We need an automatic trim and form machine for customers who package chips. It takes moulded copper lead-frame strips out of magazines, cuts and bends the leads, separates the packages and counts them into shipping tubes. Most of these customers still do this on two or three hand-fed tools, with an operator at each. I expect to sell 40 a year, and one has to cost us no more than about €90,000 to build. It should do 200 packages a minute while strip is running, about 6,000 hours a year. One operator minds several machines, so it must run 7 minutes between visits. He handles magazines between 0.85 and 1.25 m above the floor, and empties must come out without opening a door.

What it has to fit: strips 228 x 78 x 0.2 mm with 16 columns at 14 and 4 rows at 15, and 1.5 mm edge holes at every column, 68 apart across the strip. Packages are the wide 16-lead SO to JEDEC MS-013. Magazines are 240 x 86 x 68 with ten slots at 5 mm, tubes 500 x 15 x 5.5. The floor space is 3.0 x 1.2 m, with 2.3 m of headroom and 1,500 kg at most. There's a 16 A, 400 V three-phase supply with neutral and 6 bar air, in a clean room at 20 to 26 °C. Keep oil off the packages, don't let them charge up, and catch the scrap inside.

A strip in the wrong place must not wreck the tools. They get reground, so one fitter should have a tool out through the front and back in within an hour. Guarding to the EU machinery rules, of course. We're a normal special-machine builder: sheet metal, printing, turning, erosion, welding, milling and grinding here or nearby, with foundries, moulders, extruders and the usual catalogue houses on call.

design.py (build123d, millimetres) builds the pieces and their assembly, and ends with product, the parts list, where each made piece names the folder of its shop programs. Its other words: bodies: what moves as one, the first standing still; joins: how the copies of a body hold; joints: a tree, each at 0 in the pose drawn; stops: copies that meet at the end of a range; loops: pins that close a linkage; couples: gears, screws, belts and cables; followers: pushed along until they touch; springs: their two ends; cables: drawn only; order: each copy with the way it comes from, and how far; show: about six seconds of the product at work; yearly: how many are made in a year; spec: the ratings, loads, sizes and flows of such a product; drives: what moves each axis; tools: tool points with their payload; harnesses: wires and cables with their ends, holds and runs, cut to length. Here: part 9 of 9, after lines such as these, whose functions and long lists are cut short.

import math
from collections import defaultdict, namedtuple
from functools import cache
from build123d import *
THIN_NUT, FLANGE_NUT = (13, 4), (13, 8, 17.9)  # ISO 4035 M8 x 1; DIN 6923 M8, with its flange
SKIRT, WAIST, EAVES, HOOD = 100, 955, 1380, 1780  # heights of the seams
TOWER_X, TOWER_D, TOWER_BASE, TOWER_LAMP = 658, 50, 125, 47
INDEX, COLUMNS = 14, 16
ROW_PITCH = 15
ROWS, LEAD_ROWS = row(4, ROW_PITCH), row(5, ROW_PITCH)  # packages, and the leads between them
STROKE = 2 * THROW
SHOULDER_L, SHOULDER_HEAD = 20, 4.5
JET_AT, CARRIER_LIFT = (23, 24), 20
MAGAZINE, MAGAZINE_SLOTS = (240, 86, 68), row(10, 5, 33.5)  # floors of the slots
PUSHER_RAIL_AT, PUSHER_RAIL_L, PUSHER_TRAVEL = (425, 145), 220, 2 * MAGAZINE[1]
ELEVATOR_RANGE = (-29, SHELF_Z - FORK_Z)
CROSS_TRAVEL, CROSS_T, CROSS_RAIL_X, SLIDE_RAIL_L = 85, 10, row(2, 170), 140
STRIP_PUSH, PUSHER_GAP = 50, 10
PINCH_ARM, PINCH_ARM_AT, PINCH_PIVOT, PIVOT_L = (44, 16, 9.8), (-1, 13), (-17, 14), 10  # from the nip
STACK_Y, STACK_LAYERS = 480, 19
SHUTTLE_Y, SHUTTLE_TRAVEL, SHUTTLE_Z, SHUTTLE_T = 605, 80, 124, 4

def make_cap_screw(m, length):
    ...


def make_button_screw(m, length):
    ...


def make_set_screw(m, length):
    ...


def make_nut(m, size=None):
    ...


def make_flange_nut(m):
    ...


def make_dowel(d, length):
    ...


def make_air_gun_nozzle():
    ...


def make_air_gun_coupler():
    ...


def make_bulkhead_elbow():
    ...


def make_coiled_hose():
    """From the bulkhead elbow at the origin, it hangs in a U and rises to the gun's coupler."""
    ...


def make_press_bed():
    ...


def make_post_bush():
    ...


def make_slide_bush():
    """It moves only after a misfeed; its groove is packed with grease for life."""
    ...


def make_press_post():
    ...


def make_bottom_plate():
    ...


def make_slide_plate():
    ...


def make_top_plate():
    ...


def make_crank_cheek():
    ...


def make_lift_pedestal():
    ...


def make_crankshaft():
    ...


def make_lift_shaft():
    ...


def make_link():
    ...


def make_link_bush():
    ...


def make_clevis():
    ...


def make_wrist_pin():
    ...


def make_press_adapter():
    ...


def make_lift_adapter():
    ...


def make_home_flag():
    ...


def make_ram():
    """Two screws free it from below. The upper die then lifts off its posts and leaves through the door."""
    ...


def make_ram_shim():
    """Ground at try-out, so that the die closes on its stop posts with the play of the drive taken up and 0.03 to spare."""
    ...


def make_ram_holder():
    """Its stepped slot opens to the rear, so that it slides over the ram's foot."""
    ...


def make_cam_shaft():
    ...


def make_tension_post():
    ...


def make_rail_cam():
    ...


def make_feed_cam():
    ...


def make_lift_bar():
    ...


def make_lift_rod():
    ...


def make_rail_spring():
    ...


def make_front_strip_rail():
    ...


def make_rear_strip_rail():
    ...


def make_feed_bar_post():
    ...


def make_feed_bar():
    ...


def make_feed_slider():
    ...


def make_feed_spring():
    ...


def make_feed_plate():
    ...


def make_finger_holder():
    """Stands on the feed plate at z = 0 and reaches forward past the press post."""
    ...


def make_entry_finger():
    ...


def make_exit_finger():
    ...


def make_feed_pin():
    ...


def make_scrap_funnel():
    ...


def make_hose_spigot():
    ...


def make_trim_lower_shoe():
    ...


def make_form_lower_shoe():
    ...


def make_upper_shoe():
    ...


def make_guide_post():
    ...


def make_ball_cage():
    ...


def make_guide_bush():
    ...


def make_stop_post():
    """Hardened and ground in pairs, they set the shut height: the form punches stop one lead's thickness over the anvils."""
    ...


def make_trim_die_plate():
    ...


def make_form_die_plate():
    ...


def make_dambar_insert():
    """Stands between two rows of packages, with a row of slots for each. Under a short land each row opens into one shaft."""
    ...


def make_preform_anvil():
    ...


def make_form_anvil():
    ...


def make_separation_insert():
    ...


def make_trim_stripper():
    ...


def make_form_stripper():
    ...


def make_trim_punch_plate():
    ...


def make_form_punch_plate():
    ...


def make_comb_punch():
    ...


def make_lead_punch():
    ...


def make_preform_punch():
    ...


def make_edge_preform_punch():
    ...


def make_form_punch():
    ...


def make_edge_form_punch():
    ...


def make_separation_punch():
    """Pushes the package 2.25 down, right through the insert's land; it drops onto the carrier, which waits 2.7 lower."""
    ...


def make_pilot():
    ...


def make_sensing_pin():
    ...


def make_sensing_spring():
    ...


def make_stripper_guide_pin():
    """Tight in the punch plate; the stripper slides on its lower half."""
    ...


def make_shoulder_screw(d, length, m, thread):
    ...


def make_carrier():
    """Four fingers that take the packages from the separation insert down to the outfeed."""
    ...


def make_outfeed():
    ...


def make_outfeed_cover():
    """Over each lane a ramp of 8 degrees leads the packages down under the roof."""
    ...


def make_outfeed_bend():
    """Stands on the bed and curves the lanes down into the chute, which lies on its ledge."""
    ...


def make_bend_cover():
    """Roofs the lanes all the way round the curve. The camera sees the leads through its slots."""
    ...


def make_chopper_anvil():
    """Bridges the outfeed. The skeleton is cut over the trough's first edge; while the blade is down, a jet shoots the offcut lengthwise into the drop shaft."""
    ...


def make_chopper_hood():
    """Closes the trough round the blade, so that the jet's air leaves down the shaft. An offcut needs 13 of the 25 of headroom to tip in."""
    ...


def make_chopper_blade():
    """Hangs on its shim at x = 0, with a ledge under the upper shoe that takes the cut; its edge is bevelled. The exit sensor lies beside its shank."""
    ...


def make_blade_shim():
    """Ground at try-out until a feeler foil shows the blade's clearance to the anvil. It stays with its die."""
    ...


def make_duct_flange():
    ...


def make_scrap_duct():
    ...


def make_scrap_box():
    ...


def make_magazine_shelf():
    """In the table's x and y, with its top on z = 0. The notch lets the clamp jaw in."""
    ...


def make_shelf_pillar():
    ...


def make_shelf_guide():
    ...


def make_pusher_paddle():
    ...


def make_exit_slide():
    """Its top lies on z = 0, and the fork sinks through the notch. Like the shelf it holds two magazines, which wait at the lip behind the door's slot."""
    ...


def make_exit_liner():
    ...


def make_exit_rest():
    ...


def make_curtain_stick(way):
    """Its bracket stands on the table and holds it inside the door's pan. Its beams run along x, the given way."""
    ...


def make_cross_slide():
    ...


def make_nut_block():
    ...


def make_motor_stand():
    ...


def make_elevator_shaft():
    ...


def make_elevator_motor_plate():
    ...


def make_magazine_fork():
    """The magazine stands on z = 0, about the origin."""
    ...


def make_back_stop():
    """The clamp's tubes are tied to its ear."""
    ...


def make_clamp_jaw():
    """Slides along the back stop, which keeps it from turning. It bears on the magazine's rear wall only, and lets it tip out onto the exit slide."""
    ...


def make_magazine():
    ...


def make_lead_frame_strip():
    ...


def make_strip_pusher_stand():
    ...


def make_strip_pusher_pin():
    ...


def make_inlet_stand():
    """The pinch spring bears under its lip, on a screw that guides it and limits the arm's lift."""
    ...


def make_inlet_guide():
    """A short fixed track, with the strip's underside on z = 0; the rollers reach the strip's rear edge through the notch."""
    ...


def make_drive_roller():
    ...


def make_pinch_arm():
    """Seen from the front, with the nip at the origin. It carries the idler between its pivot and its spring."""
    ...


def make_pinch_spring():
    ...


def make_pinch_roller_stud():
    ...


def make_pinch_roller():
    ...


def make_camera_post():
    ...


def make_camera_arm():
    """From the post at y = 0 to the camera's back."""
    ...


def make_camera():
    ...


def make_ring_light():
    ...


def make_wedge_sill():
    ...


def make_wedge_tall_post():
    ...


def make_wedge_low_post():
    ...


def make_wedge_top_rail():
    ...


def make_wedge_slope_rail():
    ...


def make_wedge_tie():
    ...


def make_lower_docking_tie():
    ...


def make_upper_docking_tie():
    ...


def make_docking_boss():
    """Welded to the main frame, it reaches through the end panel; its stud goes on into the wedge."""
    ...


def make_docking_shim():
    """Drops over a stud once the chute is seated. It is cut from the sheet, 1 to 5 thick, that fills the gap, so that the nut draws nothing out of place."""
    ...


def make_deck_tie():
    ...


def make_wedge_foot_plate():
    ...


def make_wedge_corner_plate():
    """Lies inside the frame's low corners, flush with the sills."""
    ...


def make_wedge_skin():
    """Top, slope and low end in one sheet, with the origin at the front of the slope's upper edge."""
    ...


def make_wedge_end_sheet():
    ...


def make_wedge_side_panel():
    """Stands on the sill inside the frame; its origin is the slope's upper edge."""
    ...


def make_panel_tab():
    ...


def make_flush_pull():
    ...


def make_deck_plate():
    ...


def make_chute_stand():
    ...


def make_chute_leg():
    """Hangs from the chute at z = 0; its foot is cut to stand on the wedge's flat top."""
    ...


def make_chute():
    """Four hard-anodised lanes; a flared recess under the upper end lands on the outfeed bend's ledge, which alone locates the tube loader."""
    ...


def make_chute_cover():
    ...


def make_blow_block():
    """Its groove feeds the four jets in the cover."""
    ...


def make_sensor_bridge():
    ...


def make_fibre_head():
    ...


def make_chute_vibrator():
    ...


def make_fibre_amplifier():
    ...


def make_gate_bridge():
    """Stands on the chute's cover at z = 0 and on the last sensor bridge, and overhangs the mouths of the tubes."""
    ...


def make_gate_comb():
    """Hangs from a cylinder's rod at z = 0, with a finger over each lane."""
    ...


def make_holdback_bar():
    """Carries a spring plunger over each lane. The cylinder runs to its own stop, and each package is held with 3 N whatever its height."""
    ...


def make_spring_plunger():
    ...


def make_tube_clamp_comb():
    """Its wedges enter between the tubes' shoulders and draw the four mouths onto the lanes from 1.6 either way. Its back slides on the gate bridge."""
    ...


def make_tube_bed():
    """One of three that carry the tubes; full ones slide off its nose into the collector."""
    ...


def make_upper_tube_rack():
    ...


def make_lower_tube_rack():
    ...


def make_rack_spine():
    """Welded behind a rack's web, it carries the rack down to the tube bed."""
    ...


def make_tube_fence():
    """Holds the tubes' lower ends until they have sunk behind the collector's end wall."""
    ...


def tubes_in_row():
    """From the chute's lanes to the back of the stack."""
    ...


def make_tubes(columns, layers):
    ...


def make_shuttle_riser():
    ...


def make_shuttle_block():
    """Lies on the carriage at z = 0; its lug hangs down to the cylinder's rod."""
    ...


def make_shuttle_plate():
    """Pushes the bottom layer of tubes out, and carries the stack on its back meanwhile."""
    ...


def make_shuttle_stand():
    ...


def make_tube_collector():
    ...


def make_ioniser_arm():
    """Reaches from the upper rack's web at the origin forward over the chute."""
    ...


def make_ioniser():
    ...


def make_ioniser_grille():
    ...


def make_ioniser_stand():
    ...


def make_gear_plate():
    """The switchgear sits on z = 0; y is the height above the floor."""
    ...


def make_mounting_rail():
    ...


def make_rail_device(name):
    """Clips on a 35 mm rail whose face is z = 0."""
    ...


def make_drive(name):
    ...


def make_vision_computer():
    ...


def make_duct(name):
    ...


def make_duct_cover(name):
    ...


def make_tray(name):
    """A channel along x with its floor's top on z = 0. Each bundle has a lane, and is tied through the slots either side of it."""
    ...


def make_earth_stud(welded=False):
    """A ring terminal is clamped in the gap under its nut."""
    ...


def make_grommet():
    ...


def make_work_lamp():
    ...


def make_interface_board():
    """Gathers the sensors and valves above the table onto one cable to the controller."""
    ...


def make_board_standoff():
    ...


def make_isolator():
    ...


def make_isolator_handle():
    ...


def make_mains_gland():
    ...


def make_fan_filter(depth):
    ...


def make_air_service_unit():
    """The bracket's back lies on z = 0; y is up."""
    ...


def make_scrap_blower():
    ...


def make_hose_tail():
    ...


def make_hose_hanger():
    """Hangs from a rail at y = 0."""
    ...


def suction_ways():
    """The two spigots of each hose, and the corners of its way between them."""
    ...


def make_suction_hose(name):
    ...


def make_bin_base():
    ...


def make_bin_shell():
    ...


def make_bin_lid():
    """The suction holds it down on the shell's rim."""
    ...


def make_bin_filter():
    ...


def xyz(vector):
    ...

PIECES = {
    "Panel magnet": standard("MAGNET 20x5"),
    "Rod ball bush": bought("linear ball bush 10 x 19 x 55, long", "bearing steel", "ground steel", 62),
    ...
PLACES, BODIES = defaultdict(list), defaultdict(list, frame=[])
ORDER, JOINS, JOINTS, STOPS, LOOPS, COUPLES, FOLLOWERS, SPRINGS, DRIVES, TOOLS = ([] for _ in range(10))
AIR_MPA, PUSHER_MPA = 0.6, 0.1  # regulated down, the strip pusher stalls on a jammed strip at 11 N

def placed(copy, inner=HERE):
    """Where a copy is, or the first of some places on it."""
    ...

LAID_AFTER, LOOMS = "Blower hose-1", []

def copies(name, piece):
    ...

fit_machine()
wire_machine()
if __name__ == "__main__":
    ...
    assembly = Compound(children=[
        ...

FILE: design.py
        *copies("Air gun nozzle", make_air_gun_nozzle()),  # Air gun nozzle
        *copies("Air gun coupler", make_air_gun_coupler()),  # Air gun coupler
        *copies("Bulkhead elbow", make_bulkhead_elbow()),  # Bulkhead elbow
        *copies("Coiled hose", make_coiled_hose()),  # Coiled hose
        *copies("Press bed", make_press_bed()),  # Press bed
        *copies("Post bush", make_post_bush()),  # Post bush
        *copies("Slide bush", make_slide_bush()),  # Slide bush
        *copies("Press post", make_press_post()),  # Press post
        *copies("Bottom plate", make_bottom_plate()),  # Bottom plate
        *copies("Slide plate", make_slide_plate()),  # Slide plate
        *copies("Top plate", make_top_plate()),  # Top plate
        *copies("Crank cheek", make_crank_cheek()),  # Crank cheek
        *copies("Lift pedestal", make_lift_pedestal()),  # Lift pedestal
        *copies("Crankshaft", make_crankshaft()),  # Crankshaft
        *copies("Lift shaft", make_lift_shaft()),  # Lift shaft
        *copies("Link", make_link()),  # Link
        *copies("Link bush", make_link_bush()),  # Link bush
        *copies("Clevis", make_clevis()),  # Clevis
        *copies("Wrist pin", make_wrist_pin()),  # Wrist pin
        *copies("Press adapter", make_press_adapter()),  # Press adapter
        *copies("Lift adapter", make_lift_adapter()),  # Lift adapter
        *copies("Home flag", make_home_flag()),  # Home flag
        *copies("Ram", make_ram()),  # Ram
        *copies("Ram shim", make_ram_shim()),  # Ram shim
        *copies("Ram holder", make_ram_holder()),  # Ram holder
        *copies("Cam shaft", make_cam_shaft()),  # Cam shaft
        *copies("Tension post", make_tension_post()),  # Tension post
        *copies("Rail cam", make_rail_cam()),  # Rail cam
        *copies("Feed cam", make_feed_cam()),  # Feed cam
        *copies("Lift bar", make_lift_bar()),  # Lift bar
        *copies("Lift rod", make_lift_rod()),  # Lift rod
        *copies("Rail spring", make_rail_spring()),  # Rail spring
        *copies("Front strip rail", make_front_strip_rail()),  # Front strip rail
        *copies("Rear strip rail", make_rear_strip_rail()),  # Rear strip rail
        *copies("Feed bar post", make_feed_bar_post()),  # Feed bar post
        *copies("Feed bar", make_feed_bar()),  # Feed bar
        *copies("Feed slider", make_feed_slider()),  # Feed slider
        *copies("Feed spring", make_feed_spring()),  # Feed spring
        *copies("Feed plate", make_feed_plate()),  # Feed plate
        *copies("Finger holder", make_finger_holder()),  # Finger holder
        *copies("Entry finger", make_entry_finger()),  # Entry finger
        *copies("Exit finger", make_exit_finger()),  # Exit finger
        *copies("Feed pin", make_feed_pin()),  # Feed pin
        *copies("Scrap funnel", make_scrap_funnel()),  # Scrap funnel
        *copies("Hose spigot", make_hose_spigot()),  # Hose spigot
        *copies("Trim lower shoe", make_trim_lower_shoe()),  # Trim lower shoe
        *copies("Form lower shoe", make_form_lower_shoe()),  # Form lower shoe
        *copies("Upper shoe", make_upper_shoe()),  # Upper shoe
        *copies("Guide post", make_guide_post()),  # Guide post
        *copies("Ball cage", make_ball_cage()),  # Ball cage
        *copies("Guide bush", make_guide_bush()),  # Guide bush
        *copies("Stop post", make_stop_post()),  # Stop post
        *copies("Trim die plate", make_trim_die_plate()),  # Trim die plate
        *copies("Form die plate", make_form_die_plate()),  # Form die plate
        *copies("Dambar insert", make_dambar_insert()),  # Dambar insert
        *copies("Preform anvil", make_preform_anvil()),  # Preform anvil
        *copies("Form anvil", make_form_anvil()),  # Form anvil
        *copies("Separation insert", make_separation_insert()),  # Separation insert
        *copies("Trim stripper", make_trim_stripper()),  # Trim stripper
        *copies("Form stripper", make_form_stripper()),  # Form stripper
        *copies("Trim punch plate", make_trim_punch_plate()),  # Trim punch plate
        *copies("Form punch plate", make_form_punch_plate()),  # Form punch plate
        *copies("Comb punch", make_comb_punch()),  # Comb punch
        *copies("Lead punch", make_lead_punch()),  # Lead punch
        *copies("Preform punch", make_preform_punch()),  # Preform punch
        *copies("Edge preform punch", make_edge_preform_punch()),  # Edge preform punch
        *copies("Form punch", make_form_punch()),  # Form punch
        *copies("Edge form punch", make_edge_form_punch()),  # Edge form punch
        *copies("Separation punch", make_separation_punch()),  # Separation punch
        *copies("Pilot", make_pilot()),  # Pilot
        *copies("Sensing pin", make_sensing_pin()),  # Sensing pin
        *copies("Sensing spring", make_sensing_spring()),  # Sensing spring
        *copies("Stripper bolt", make_shoulder_screw(6, SHOULDER_L, 5, 9.5)),  # Stripper bolt
        *copies("Stripper guide pin", make_stripper_guide_pin()),  # Stripper guide pin
        *copies("Carrier", make_carrier()),  # Carrier
        *copies("Outfeed", make_outfeed()),  # Outfeed
        *copies("Outfeed cover", make_outfeed_cover()),  # Outfeed cover
        *copies("Outfeed bend", make_outfeed_bend()),  # Outfeed bend
        *copies("Bend cover", make_bend_cover()),  # Bend cover
        *copies("Chopper anvil", make_chopper_anvil()),  # Chopper anvil
        *copies("Chopper hood", make_chopper_hood()),  # Chopper hood
        *copies("Chopper blade", make_chopper_blade()),  # Chopper blade
        *copies("Blade shim", make_blade_shim()),  # Blade shim
        *copies("Duct flange", make_duct_flange()),  # Duct flange
        *copies("Scrap duct", make_scrap_duct()),  # Scrap duct
        *copies("Magazine shelf", make_magazine_shelf()),  # Magazine shelf
        *copies("Shelf pillar", make_shelf_pillar()),  # Shelf pillar
        *copies("Shelf guide", make_shelf_guide()),  # Shelf guide
        *copies("Pusher paddle", make_pusher_paddle()),  # Pusher paddle
        *copies("Exit slide", make_exit_slide()),  # Exit slide
        *copies("Exit liner", make_exit_liner()),  # Exit liner
        *copies("Exit rest", make_exit_rest()),  # Exit rest
        *copies("Light curtain sender", make_curtain_stick(1)),  # Light curtain sender
        *copies("Light curtain receiver", make_curtain_stick(-1)),  # Light curtain receiver
        *copies("Cross slide", make_cross_slide()),  # Cross slide
        *copies("Nut block", make_nut_block()),  # Nut block
        *copies("Motor stand", make_motor_stand()),  # Motor stand
        *copies("Elevator shaft", make_elevator_shaft()),  # Elevator shaft
        *copies("Elevator motor plate", make_elevator_motor_plate()),  # Elevator motor plate
        *copies("Magazine fork", make_magazine_fork()),  # Magazine fork
        *copies("Back stop", make_back_stop()),  # Back stop
        *copies("Clamp jaw", make_clamp_jaw()),  # Clamp jaw
        *copies("Magazine", make_magazine()),  # Magazine
        *copies("Lead frame strip", make_lead_frame_strip()),  # Lead frame strip
        *copies("Strip pusher stand", make_strip_pusher_stand()),  # Strip pusher stand
        *copies("Strip pusher pin", make_strip_pusher_pin()),  # Strip pusher pin
        *copies("Inlet stand", make_inlet_stand()),  # Inlet stand
        *copies("Inlet guide", make_inlet_guide()),  # Inlet guide
        *copies("Drive roller", make_drive_roller()),  # Drive roller
        *copies("Pinch arm", make_pinch_arm()),  # Pinch arm
        *copies("Pinch spring", make_pinch_spring()),  # Pinch spring
        *copies("Pivot screw", make_shoulder_screw(6, PIVOT_L, 5, 9.5)),  # Pivot screw
        *copies("Pinch roller stud", make_pinch_roller_stud()),  # Pinch roller stud
        *copies("Pinch roller", make_pinch_roller()),  # Pinch roller
        *copies("Camera post", make_camera_post()),  # Camera post
        *copies("Camera arm", make_camera_arm()),  # Camera arm
        *copies("Camera", make_camera()),  # Camera
        *copies("Ring light", make_ring_light()),  # Ring light
        *copies("Wedge sill", make_wedge_sill()),  # Wedge sill
        *copies("Wedge tall post", make_wedge_tall_post()),  # Wedge tall post
        *copies("Wedge low post", make_wedge_low_post()),  # Wedge low post
        *copies("Wedge top rail", make_wedge_top_rail()),  # Wedge top rail
        *copies("Wedge slope rail", make_wedge_slope_rail()),  # Wedge slope rail
        *copies("Wedge tie", make_wedge_tie()),  # Wedge tie
        *copies("Lower docking tie", make_lower_docking_tie()),  # Lower docking tie
        *copies("Upper docking tie", make_upper_docking_tie()),  # Upper docking tie
        *copies("Docking boss", make_docking_boss()),  # Docking boss
        *copies("Docking shim", make_docking_shim()),  # Docking shim
        *copies("Deck tie", make_deck_tie()),  # Deck tie
        *copies("Wedge foot plate", make_wedge_foot_plate()),  # Wedge foot plate
        *copies("Wedge corner plate", make_wedge_corner_plate()),  # Wedge corner plate
        *copies("Wedge skin", make_wedge_skin()),  # Wedge skin
        *copies("Wedge end sheet", make_wedge_end_sheet()),  # Wedge end sheet
        *copies("Wedge side panel", make_wedge_side_panel()),  # Wedge side panel
        *copies("Panel tab", make_panel_tab()),  # Panel tab
        *copies("Flush pull", make_flush_pull()),  # Flush pull
        *copies("Deck plate", make_deck_plate()),  # Deck plate
        *copies("Chute stand", make_chute_stand()),  # Chute stand
        *copies("Chute leg", make_chute_leg()),  # Chute leg
        *copies("Chute", make_chute()),  # Chute
        *copies("Chute cover", make_chute_cover()),  # Chute cover
        *copies("Blow block", make_blow_block()),  # Blow block
        *copies("Sensor bridge", make_sensor_bridge()),  # Sensor bridge
        *copies("Fibre head", make_fibre_head()),  # Fibre head
        *copies("Chute vibrator", make_chute_vibrator()),  # Chute vibrator
        *copies("Fibre amplifier", make_fibre_amplifier()),  # Fibre amplifier
        *copies("Gate bridge", make_gate_bridge()),  # Gate bridge
        *copies("Gate comb", make_gate_comb()),  # Gate comb
        *copies("Holdback bar", make_holdback_bar()),  # Holdback bar
        *copies("Spring plunger", make_spring_plunger()),  # Spring plunger
        *copies("Tube clamp comb", make_tube_clamp_comb()),  # Tube clamp comb
        *copies("Tube bed", make_tube_bed()),  # Tube bed
        *copies("Upper tube rack", make_upper_tube_rack()),  # Upper tube rack
        *copies("Lower tube rack", make_lower_tube_rack()),  # Lower tube rack
        *copies("Rack spine", make_rack_spine()),  # Rack spine
        *copies("Tube fence", make_tube_fence()),  # Tube fence
        *copies("Tube row", make_tubes(tubes_in_row(), 1)),  # Tube row
        *copies("Tube stack", make_tubes(len(ROWS), STACK_LAYERS - 1)),  # Tube stack
        *copies("Shuttle riser", make_shuttle_riser()),  # Shuttle riser
        *copies("Shuttle block", make_shuttle_block()),  # Shuttle block

        *copies("Shuttle plate", make_shuttle_plate()),  # Shuttle plate
        *copies("Shuttle stand", make_shuttle_stand()),  # Shuttle stand
        *copies("Tube collector", make_tube_collector()),  # Tube collector
        *copies("Ioniser arm", make_ioniser_arm()),  # Ioniser arm
        *copies("Ioniser", make_ioniser()),  # Ioniser
        *copies("Ioniser grille", make_ioniser_grille()),  # Ioniser grille
        *copies("Ioniser stand", make_ioniser_stand()),  # Ioniser stand
        *copies("Gear plate", make_gear_plate()),  # Gear plate
        *copies("Mounting rail", make_mounting_rail()),  # Mounting rail
        *copies("Main breaker", make_rail_device("Main breaker")),  # Main breaker
        *copies("Blower breaker", make_rail_device("Blower breaker")),  # Blower breaker
        *copies("Branch breaker", make_rail_device("Branch breaker")),  # Branch breaker
        *copies("Contactor", make_rail_device("Contactor")),  # Contactor
        *copies("Power supply", make_rail_device("Power supply")),  # Power supply
        *copies("Fuse module", make_rail_device("Fuse module")),  # Fuse module
        *copies("Safety relay", make_rail_device("Safety relay")),  # Safety relay
        *copies("Controller", make_rail_device("Controller")),  # Controller
        *copies("Plug-in module", make_rail_device("Plug-in module")),  # Plug-in module
        *copies("Controller module", make_rail_device("Controller module")),  # Controller module
        *copies("Terminal block", make_rail_device("Terminal block")),  # Terminal block
        *copies("Earth block", make_rail_device("Earth block")),  # Earth block
        *copies("Sensor block", make_rail_device("Sensor block")),  # Sensor block
        *copies("Press drive", make_drive("Press drive")),  # Press drive
        *copies("Lift drive", make_drive("Lift drive")),  # Lift drive
        *copies("Stepper driver", make_drive("Stepper driver")),  # Stepper driver
        *copies("Vision computer", make_vision_computer()),  # Vision computer
        *copies("Top duct", make_duct("Top duct")),  # Top duct
        *copies("Long duct", make_duct("Long duct")),  # Long duct
        *copies("Riser duct", make_duct("Riser duct")),  # Riser duct
        *copies("Short duct", make_duct("Short duct")),  # Short duct
        *copies("Top duct cover", make_duct_cover("Top duct")),  # Top duct cover
        *copies("Long duct cover", make_duct_cover("Long duct")),  # Long duct cover
        *copies("Riser duct cover", make_duct_cover("Riser duct")),  # Riser duct cover
        *copies("Short duct cover", make_duct_cover("Short duct")),  # Short duct cover
        *copies("Floor tray", make_tray("Floor tray")),  # Floor tray
        *copies("Press tray", make_tray("Press tray")),  # Press tray
        *copies("Loader tray", make_tray("Loader tray")),  # Loader tray
        *copies("Lower riser", make_tray("Lower riser")),  # Lower riser
        *copies("Upper riser", make_tray("Upper riser")),  # Upper riser
        *copies("Rail tray", make_tray("Rail tray")),  # Rail tray
        *copies("Side tray", make_tray("Side tray")),  # Side tray
        *copies("Plate tray", make_tray("Plate tray")),  # Plate tray
        *copies("Earth stud", make_earth_stud()),  # Earth stud
        *copies("Panel earth stud", make_earth_stud(welded=True)),  # Panel earth stud
        *copies("Grommet", make_grommet()),  # Grommet
        *copies("Work lamp", make_work_lamp()),  # Work lamp
        *copies("Interface board", make_interface_board()),  # Interface board
        *copies("Board standoff", make_board_standoff()),  # Board standoff
        *copies("Isolator", make_isolator()),  # Isolator
        *copies("Isolator handle", make_isolator_handle()),  # Isolator handle
        *copies("Mains gland", make_mains_gland()),  # Mains gland
        *copies("Cabinet fan", make_fan_filter(72)),  # Cabinet fan
        *copies("Cabinet outlet", make_fan_filter(24)),  # Cabinet outlet
        *copies("Air service unit", make_air_service_unit()),  # Air service unit
        *copies("Scrap blower", make_scrap_blower()),  # Scrap blower
        *copies("Hose tail", make_hose_tail()),  # Hose tail
        *copies("Scrap box", make_scrap_box()),  # Scrap box
        *copies("Hose hanger", make_hose_hanger()),  # Hose hanger
        *copies("Slug hose", make_suction_hose("Slug hose")),  # Slug hose
        *copies("Blower hose", make_suction_hose("Blower hose")),  # Blower hose
        *copies("Bin base", make_bin_base()),  # Bin base
        *copies("Bin shell", make_bin_shell()),  # Bin shell
        *copies("Bin lid", make_bin_lid()),  # Bin lid
        *copies("Bin filter", make_bin_filter()),  # Bin filter
        *copies("Button screw M3x10", make_button_screw(3, 10)),  # Button screw M3x10
        *copies("Button screw M4x6", make_button_screw(4, 6)),  # Button screw M4x6
        *copies("Button screw M4x10", make_button_screw(4, 10)),  # Button screw M4x10
        *copies("Button screw M5x8", make_button_screw(5, 8)),  # Button screw M5x8
        *copies("Button screw M6x10", make_button_screw(6, 10)),  # Button screw M6x10
        *copies("Cap screw M3x8", make_cap_screw(3, 8)),  # Cap screw M3x8
        *copies("Cap screw M3x10", make_cap_screw(3, 10)),  # Cap screw M3x10
        *copies("Cap screw M3x12", make_cap_screw(3, 12)),  # Cap screw M3x12
        *copies("Cap screw M3x16", make_cap_screw(3, 16)),  # Cap screw M3x16
        *copies("Cap screw M3x30", make_cap_screw(3, 30)),  # Cap screw M3x30
        *copies("Cap screw M4x10", make_cap_screw(4, 10)),  # Cap screw M4x10
        *copies("Cap screw M4x16", make_cap_screw(4, 16)),  # Cap screw M4x16
        *copies("Cap screw M4x20", make_cap_screw(4, 20)),  # Cap screw M4x20
        *copies("Cap screw M4x30", make_cap_screw(4, 30)),  # Cap screw M4x30
        *copies("Cap screw M5x12", make_cap_screw(5, 12)),  # Cap screw M5x12
        *copies("Cap screw M5x16", make_cap_screw(5, 16)),  # Cap screw M5x16
        *copies("Cap screw M5x20", make_cap_screw(5, 20)),  # Cap screw M5x20
        *copies("Cap screw M5x30", make_cap_screw(5, 30)),  # Cap screw M5x30
        *copies("Cap screw M6x20", make_cap_screw(6, 20)),  # Cap screw M6x20
        *copies("Cap screw M6x25", make_cap_screw(6, 25)),  # Cap screw M6x25
        *copies("Cap screw M6x30", make_cap_screw(6, 30)),  # Cap screw M6x30
        *copies("Cap screw M6x50", make_cap_screw(6, 50)),  # Cap screw M6x50
        *copies("Cap screw M8x25", make_cap_screw(8, 25)),  # Cap screw M8x25
        *copies("Cap screw M8x30", make_cap_screw(8, 30)),  # Cap screw M8x30
        *copies("Cap screw M8x50", make_cap_screw(8, 50)),  # Cap screw M8x50
        *copies("Cap screw M10x40", make_cap_screw(10, 40)),  # Cap screw M10x40
        *copies("Cap screw M10x55", make_cap_screw(10, 55)),  # Cap screw M10x55
        *copies("Cap screw M12x60", make_cap_screw(12, 60)),  # Cap screw M12x60
        *copies("Cap screw M16x50", make_cap_screw(16, 50)),  # Cap screw M16x50
        *copies("Dowel 4x16", make_dowel(4, 16)),  # Dowel 4x16
        *copies("Dowel 8x40", make_dowel(8, 40)),  # Dowel 8x40
        *copies("Sensor nut", make_nut(8, THIN_NUT)),  # Sensor nut
        *copies("Flange nut M8", make_flange_nut(8)),  # Flange nut M8
        *copies("Nut M24", make_nut(24)),  # Nut M24
        *copies("Set screw M3x6", make_set_screw(3, 6)),  # Set screw M3x6
        *copies("Set screw M5x8", make_set_screw(5, 8)),  # Set screw M5x8
        *copies("Set screw M6x12", make_set_screw(6, 12)),  # Set screw M6x12
    ])

product = {
    "name": "Automatic trim and form machine",
    "yearly": 40,
    "pieces": {name: spec if "bought" in spec else {"folder": name.lower().replace(" ", "_")} | spec for name, spec in PIECES.items()},
    "bodies": dict(BODIES),
    "joins": JOINS,
    "joints": JOINTS,
    "stops": STOPS,
    "loops": LOOPS,
    "couples": COUPLES,
    "followers": FOLLOWERS,
    "springs": SPRINGS,
    "drives": DRIVES,
    "tools": TOOLS,
    # Supplies:
    #   mains 400 V 3N~ 8 A: 5G2.5 through the gland to the isolator and the C16 main breaker; earth by 2.5 mm2 to studs on gear plate, frame, both tables, deck and the panel that carries gland, isolator and fan
    #   400 V through two contactors in series: two press drives; 230 V 4 A behind the same contactors and a branch breaker: two lift drives
    #   400 V 1.2 A through the blower breaker and the third contactor: scrap blower, 4G1.5
    #   230 V from branch breakers: power supply, 2.4 A; cabinet fan, ioniser and monitor, 0.4 A, 3G0.75
    #   24 V 13 A from the power supply through the fuse module's eight channels: steppers, servo logic and brakes, computer, controller, safety relay, interface board, hood door, deck; its 0 V is earthed
    #   air 6 bar: 8 mm hose from the bulkhead to the service unit; before its dump valve to the air gun, behind it to the table's and the deck's manifold; 4 mm tube on from the valves to cylinders, vibrator and the jets for packages and scrap
    #   suction: 32 mm hoses from the slug funnel to the bin, and through its filter to the blower
    # Loads and inputs:
    #   press and lift motors: their drives, by a screened 6 x 1.5 or 6 x 0.75 with the brake's pair, and an encoder cable
    #   inlet, cross slide, elevator and pusher steppers: four stepper drivers, 4 x 0.34 screened
    #   twelve inductive sensors, 3 x 0.14, four reed switches, 2 x 0.14, and ten valves, 6 x 0.25: interface board, fused 2 A; a D-sub 37 cable on to the plug-in module
    #   both dies' exit sensors, 3 x 0.14, and the reed switches of gate and hold-back, 2 x 0.14: sensor block, and on to the controller module
    #   twelve fibre heads: fibre amplifier, and 14 x 0.14 on to the controller module
    #   stop button and eleven door catches, 4 x 0.14: both channels of the safety relay; it drops both torque-off inputs of each servo drive and the contactors,
    #     cuts the 24 V of the brakes, which stop the rams in 0.1 s, cuts the steppers and dumps the air
    #   light curtain behind the magazine slot, 4 x 0.14 to each stick: sensor block, and its two outputs on to the safety relay's second pair of inputs; it stops all as a door does
    #   push buttons, 10 x 0.34, and tower, 5 x 0.34: controller; work lamp, 2 x 0.25: its switch on the hood door
    #   touch panel and both cameras, which are powered over their cable and feed their ring lights: Ethernet to the computer; from there one fieldbus through controller and servo drives
    "cables": [],
    "harnesses": [loom.sheet() for loom in LOOMS],
    "order": ORDER,
    "show": [
        {"move": {"loader door": 90, "trim door": 90, "form door": 90, "lower middle door": 90, "lower right door": 90, "tube clamp": 5, "gate": 5}, "seconds": 0.8},
        *[{"move": {"trim crank": 180 * k, "form crank": 180 * k, "carrier": CARRIER_LIFT * (k % 2)}, "seconds": 0.45, "steady": True} for k in range(1, 7)],
        {"move": {"gate": 0, "hold-back": 5, "tube clamp": 0, "tube shuttle": SHUTTLE_TRAVEL - len(ROWS) * ROW_PITCH, "cross slide": -CROSS_TRAVEL, "trim lift": 180, "form lift": 180}, "seconds": 0.5},
        {"move": {"tube shuttle": SHUTTLE_TRAVEL, "tube row": len(ROWS) * ROW_PITCH, "cross slide": 0, "trim lift": 0, "form lift": 0}, "seconds": 0.5},
        {"move": {"elevator": ELEVATOR_RANGE[1], "magazine clamp": 9, "magazine pusher": PUSHER_TRAVEL - 1}, "seconds": 0.6},
        {"move": {"elevator": 0, "magazine clamp": 0, "magazine pusher": 0}, "seconds": 0.6},
        {"move": {"strip pusher": PUSHER_GAP}, "seconds": 0.1, "steady": True},
        {"move": {"strip pusher": STRIP_PUSH, "strip": STRIP_PUSH - PUSHER_GAP}, "seconds": 0.3, "steady": True},
        {"move": {"strip pusher": 0, "strip": MAGAZINE[0], "inlet roller": -930}, "seconds": 0.7, "steady": True},
    ],
    "spec": {
        "size": [2700, None, HOOD + TOWER_BASE + 3 * TOWER_LAMP],
        "grams": 1200000,
        "volts": 400,
        "watts": 5000,
        "bar": 10 * AIR_MPA,
        "rpm": 100,
        "range_c": [20, 26],
        "flows": [{"of": "air", "bar": 0.1, "in": xyz(placed(a).position), "out": xyz(placed(b).position), "bore": 25} for (a, b), _ in suction_ways().values()],
        "mates": [
            ["Magazine-1", "lead frame strip 228 x 78"],
            ["Magazine fork-1", "slot magazine 240 x 86"],
            ["Upper tube rack-1", "SO shipping stick 500 x 15 x 5.5"],
            ["Motor stand-1", "NEMA 17 mount"],
            ["Foot plate-1", "M16"],
        ],
        # 40 kN from 0.5 above the bottom of the stroke: 140 N m at the crank, 20 kN on each main bearing, 37 MPa in the link's bush
        "loads": [{"joint": f"{tag} ram", "newtons": 40000} for tag in ("trim", "form")],
        "work": [{"drive": f"{tag} crank", "by": "motor", "out": f"{tag} {out}", "travel": travel} for tag in ("trim", "form") for out, travel in (("ram", STROKE), ("feed", INDEX))],
    },
}
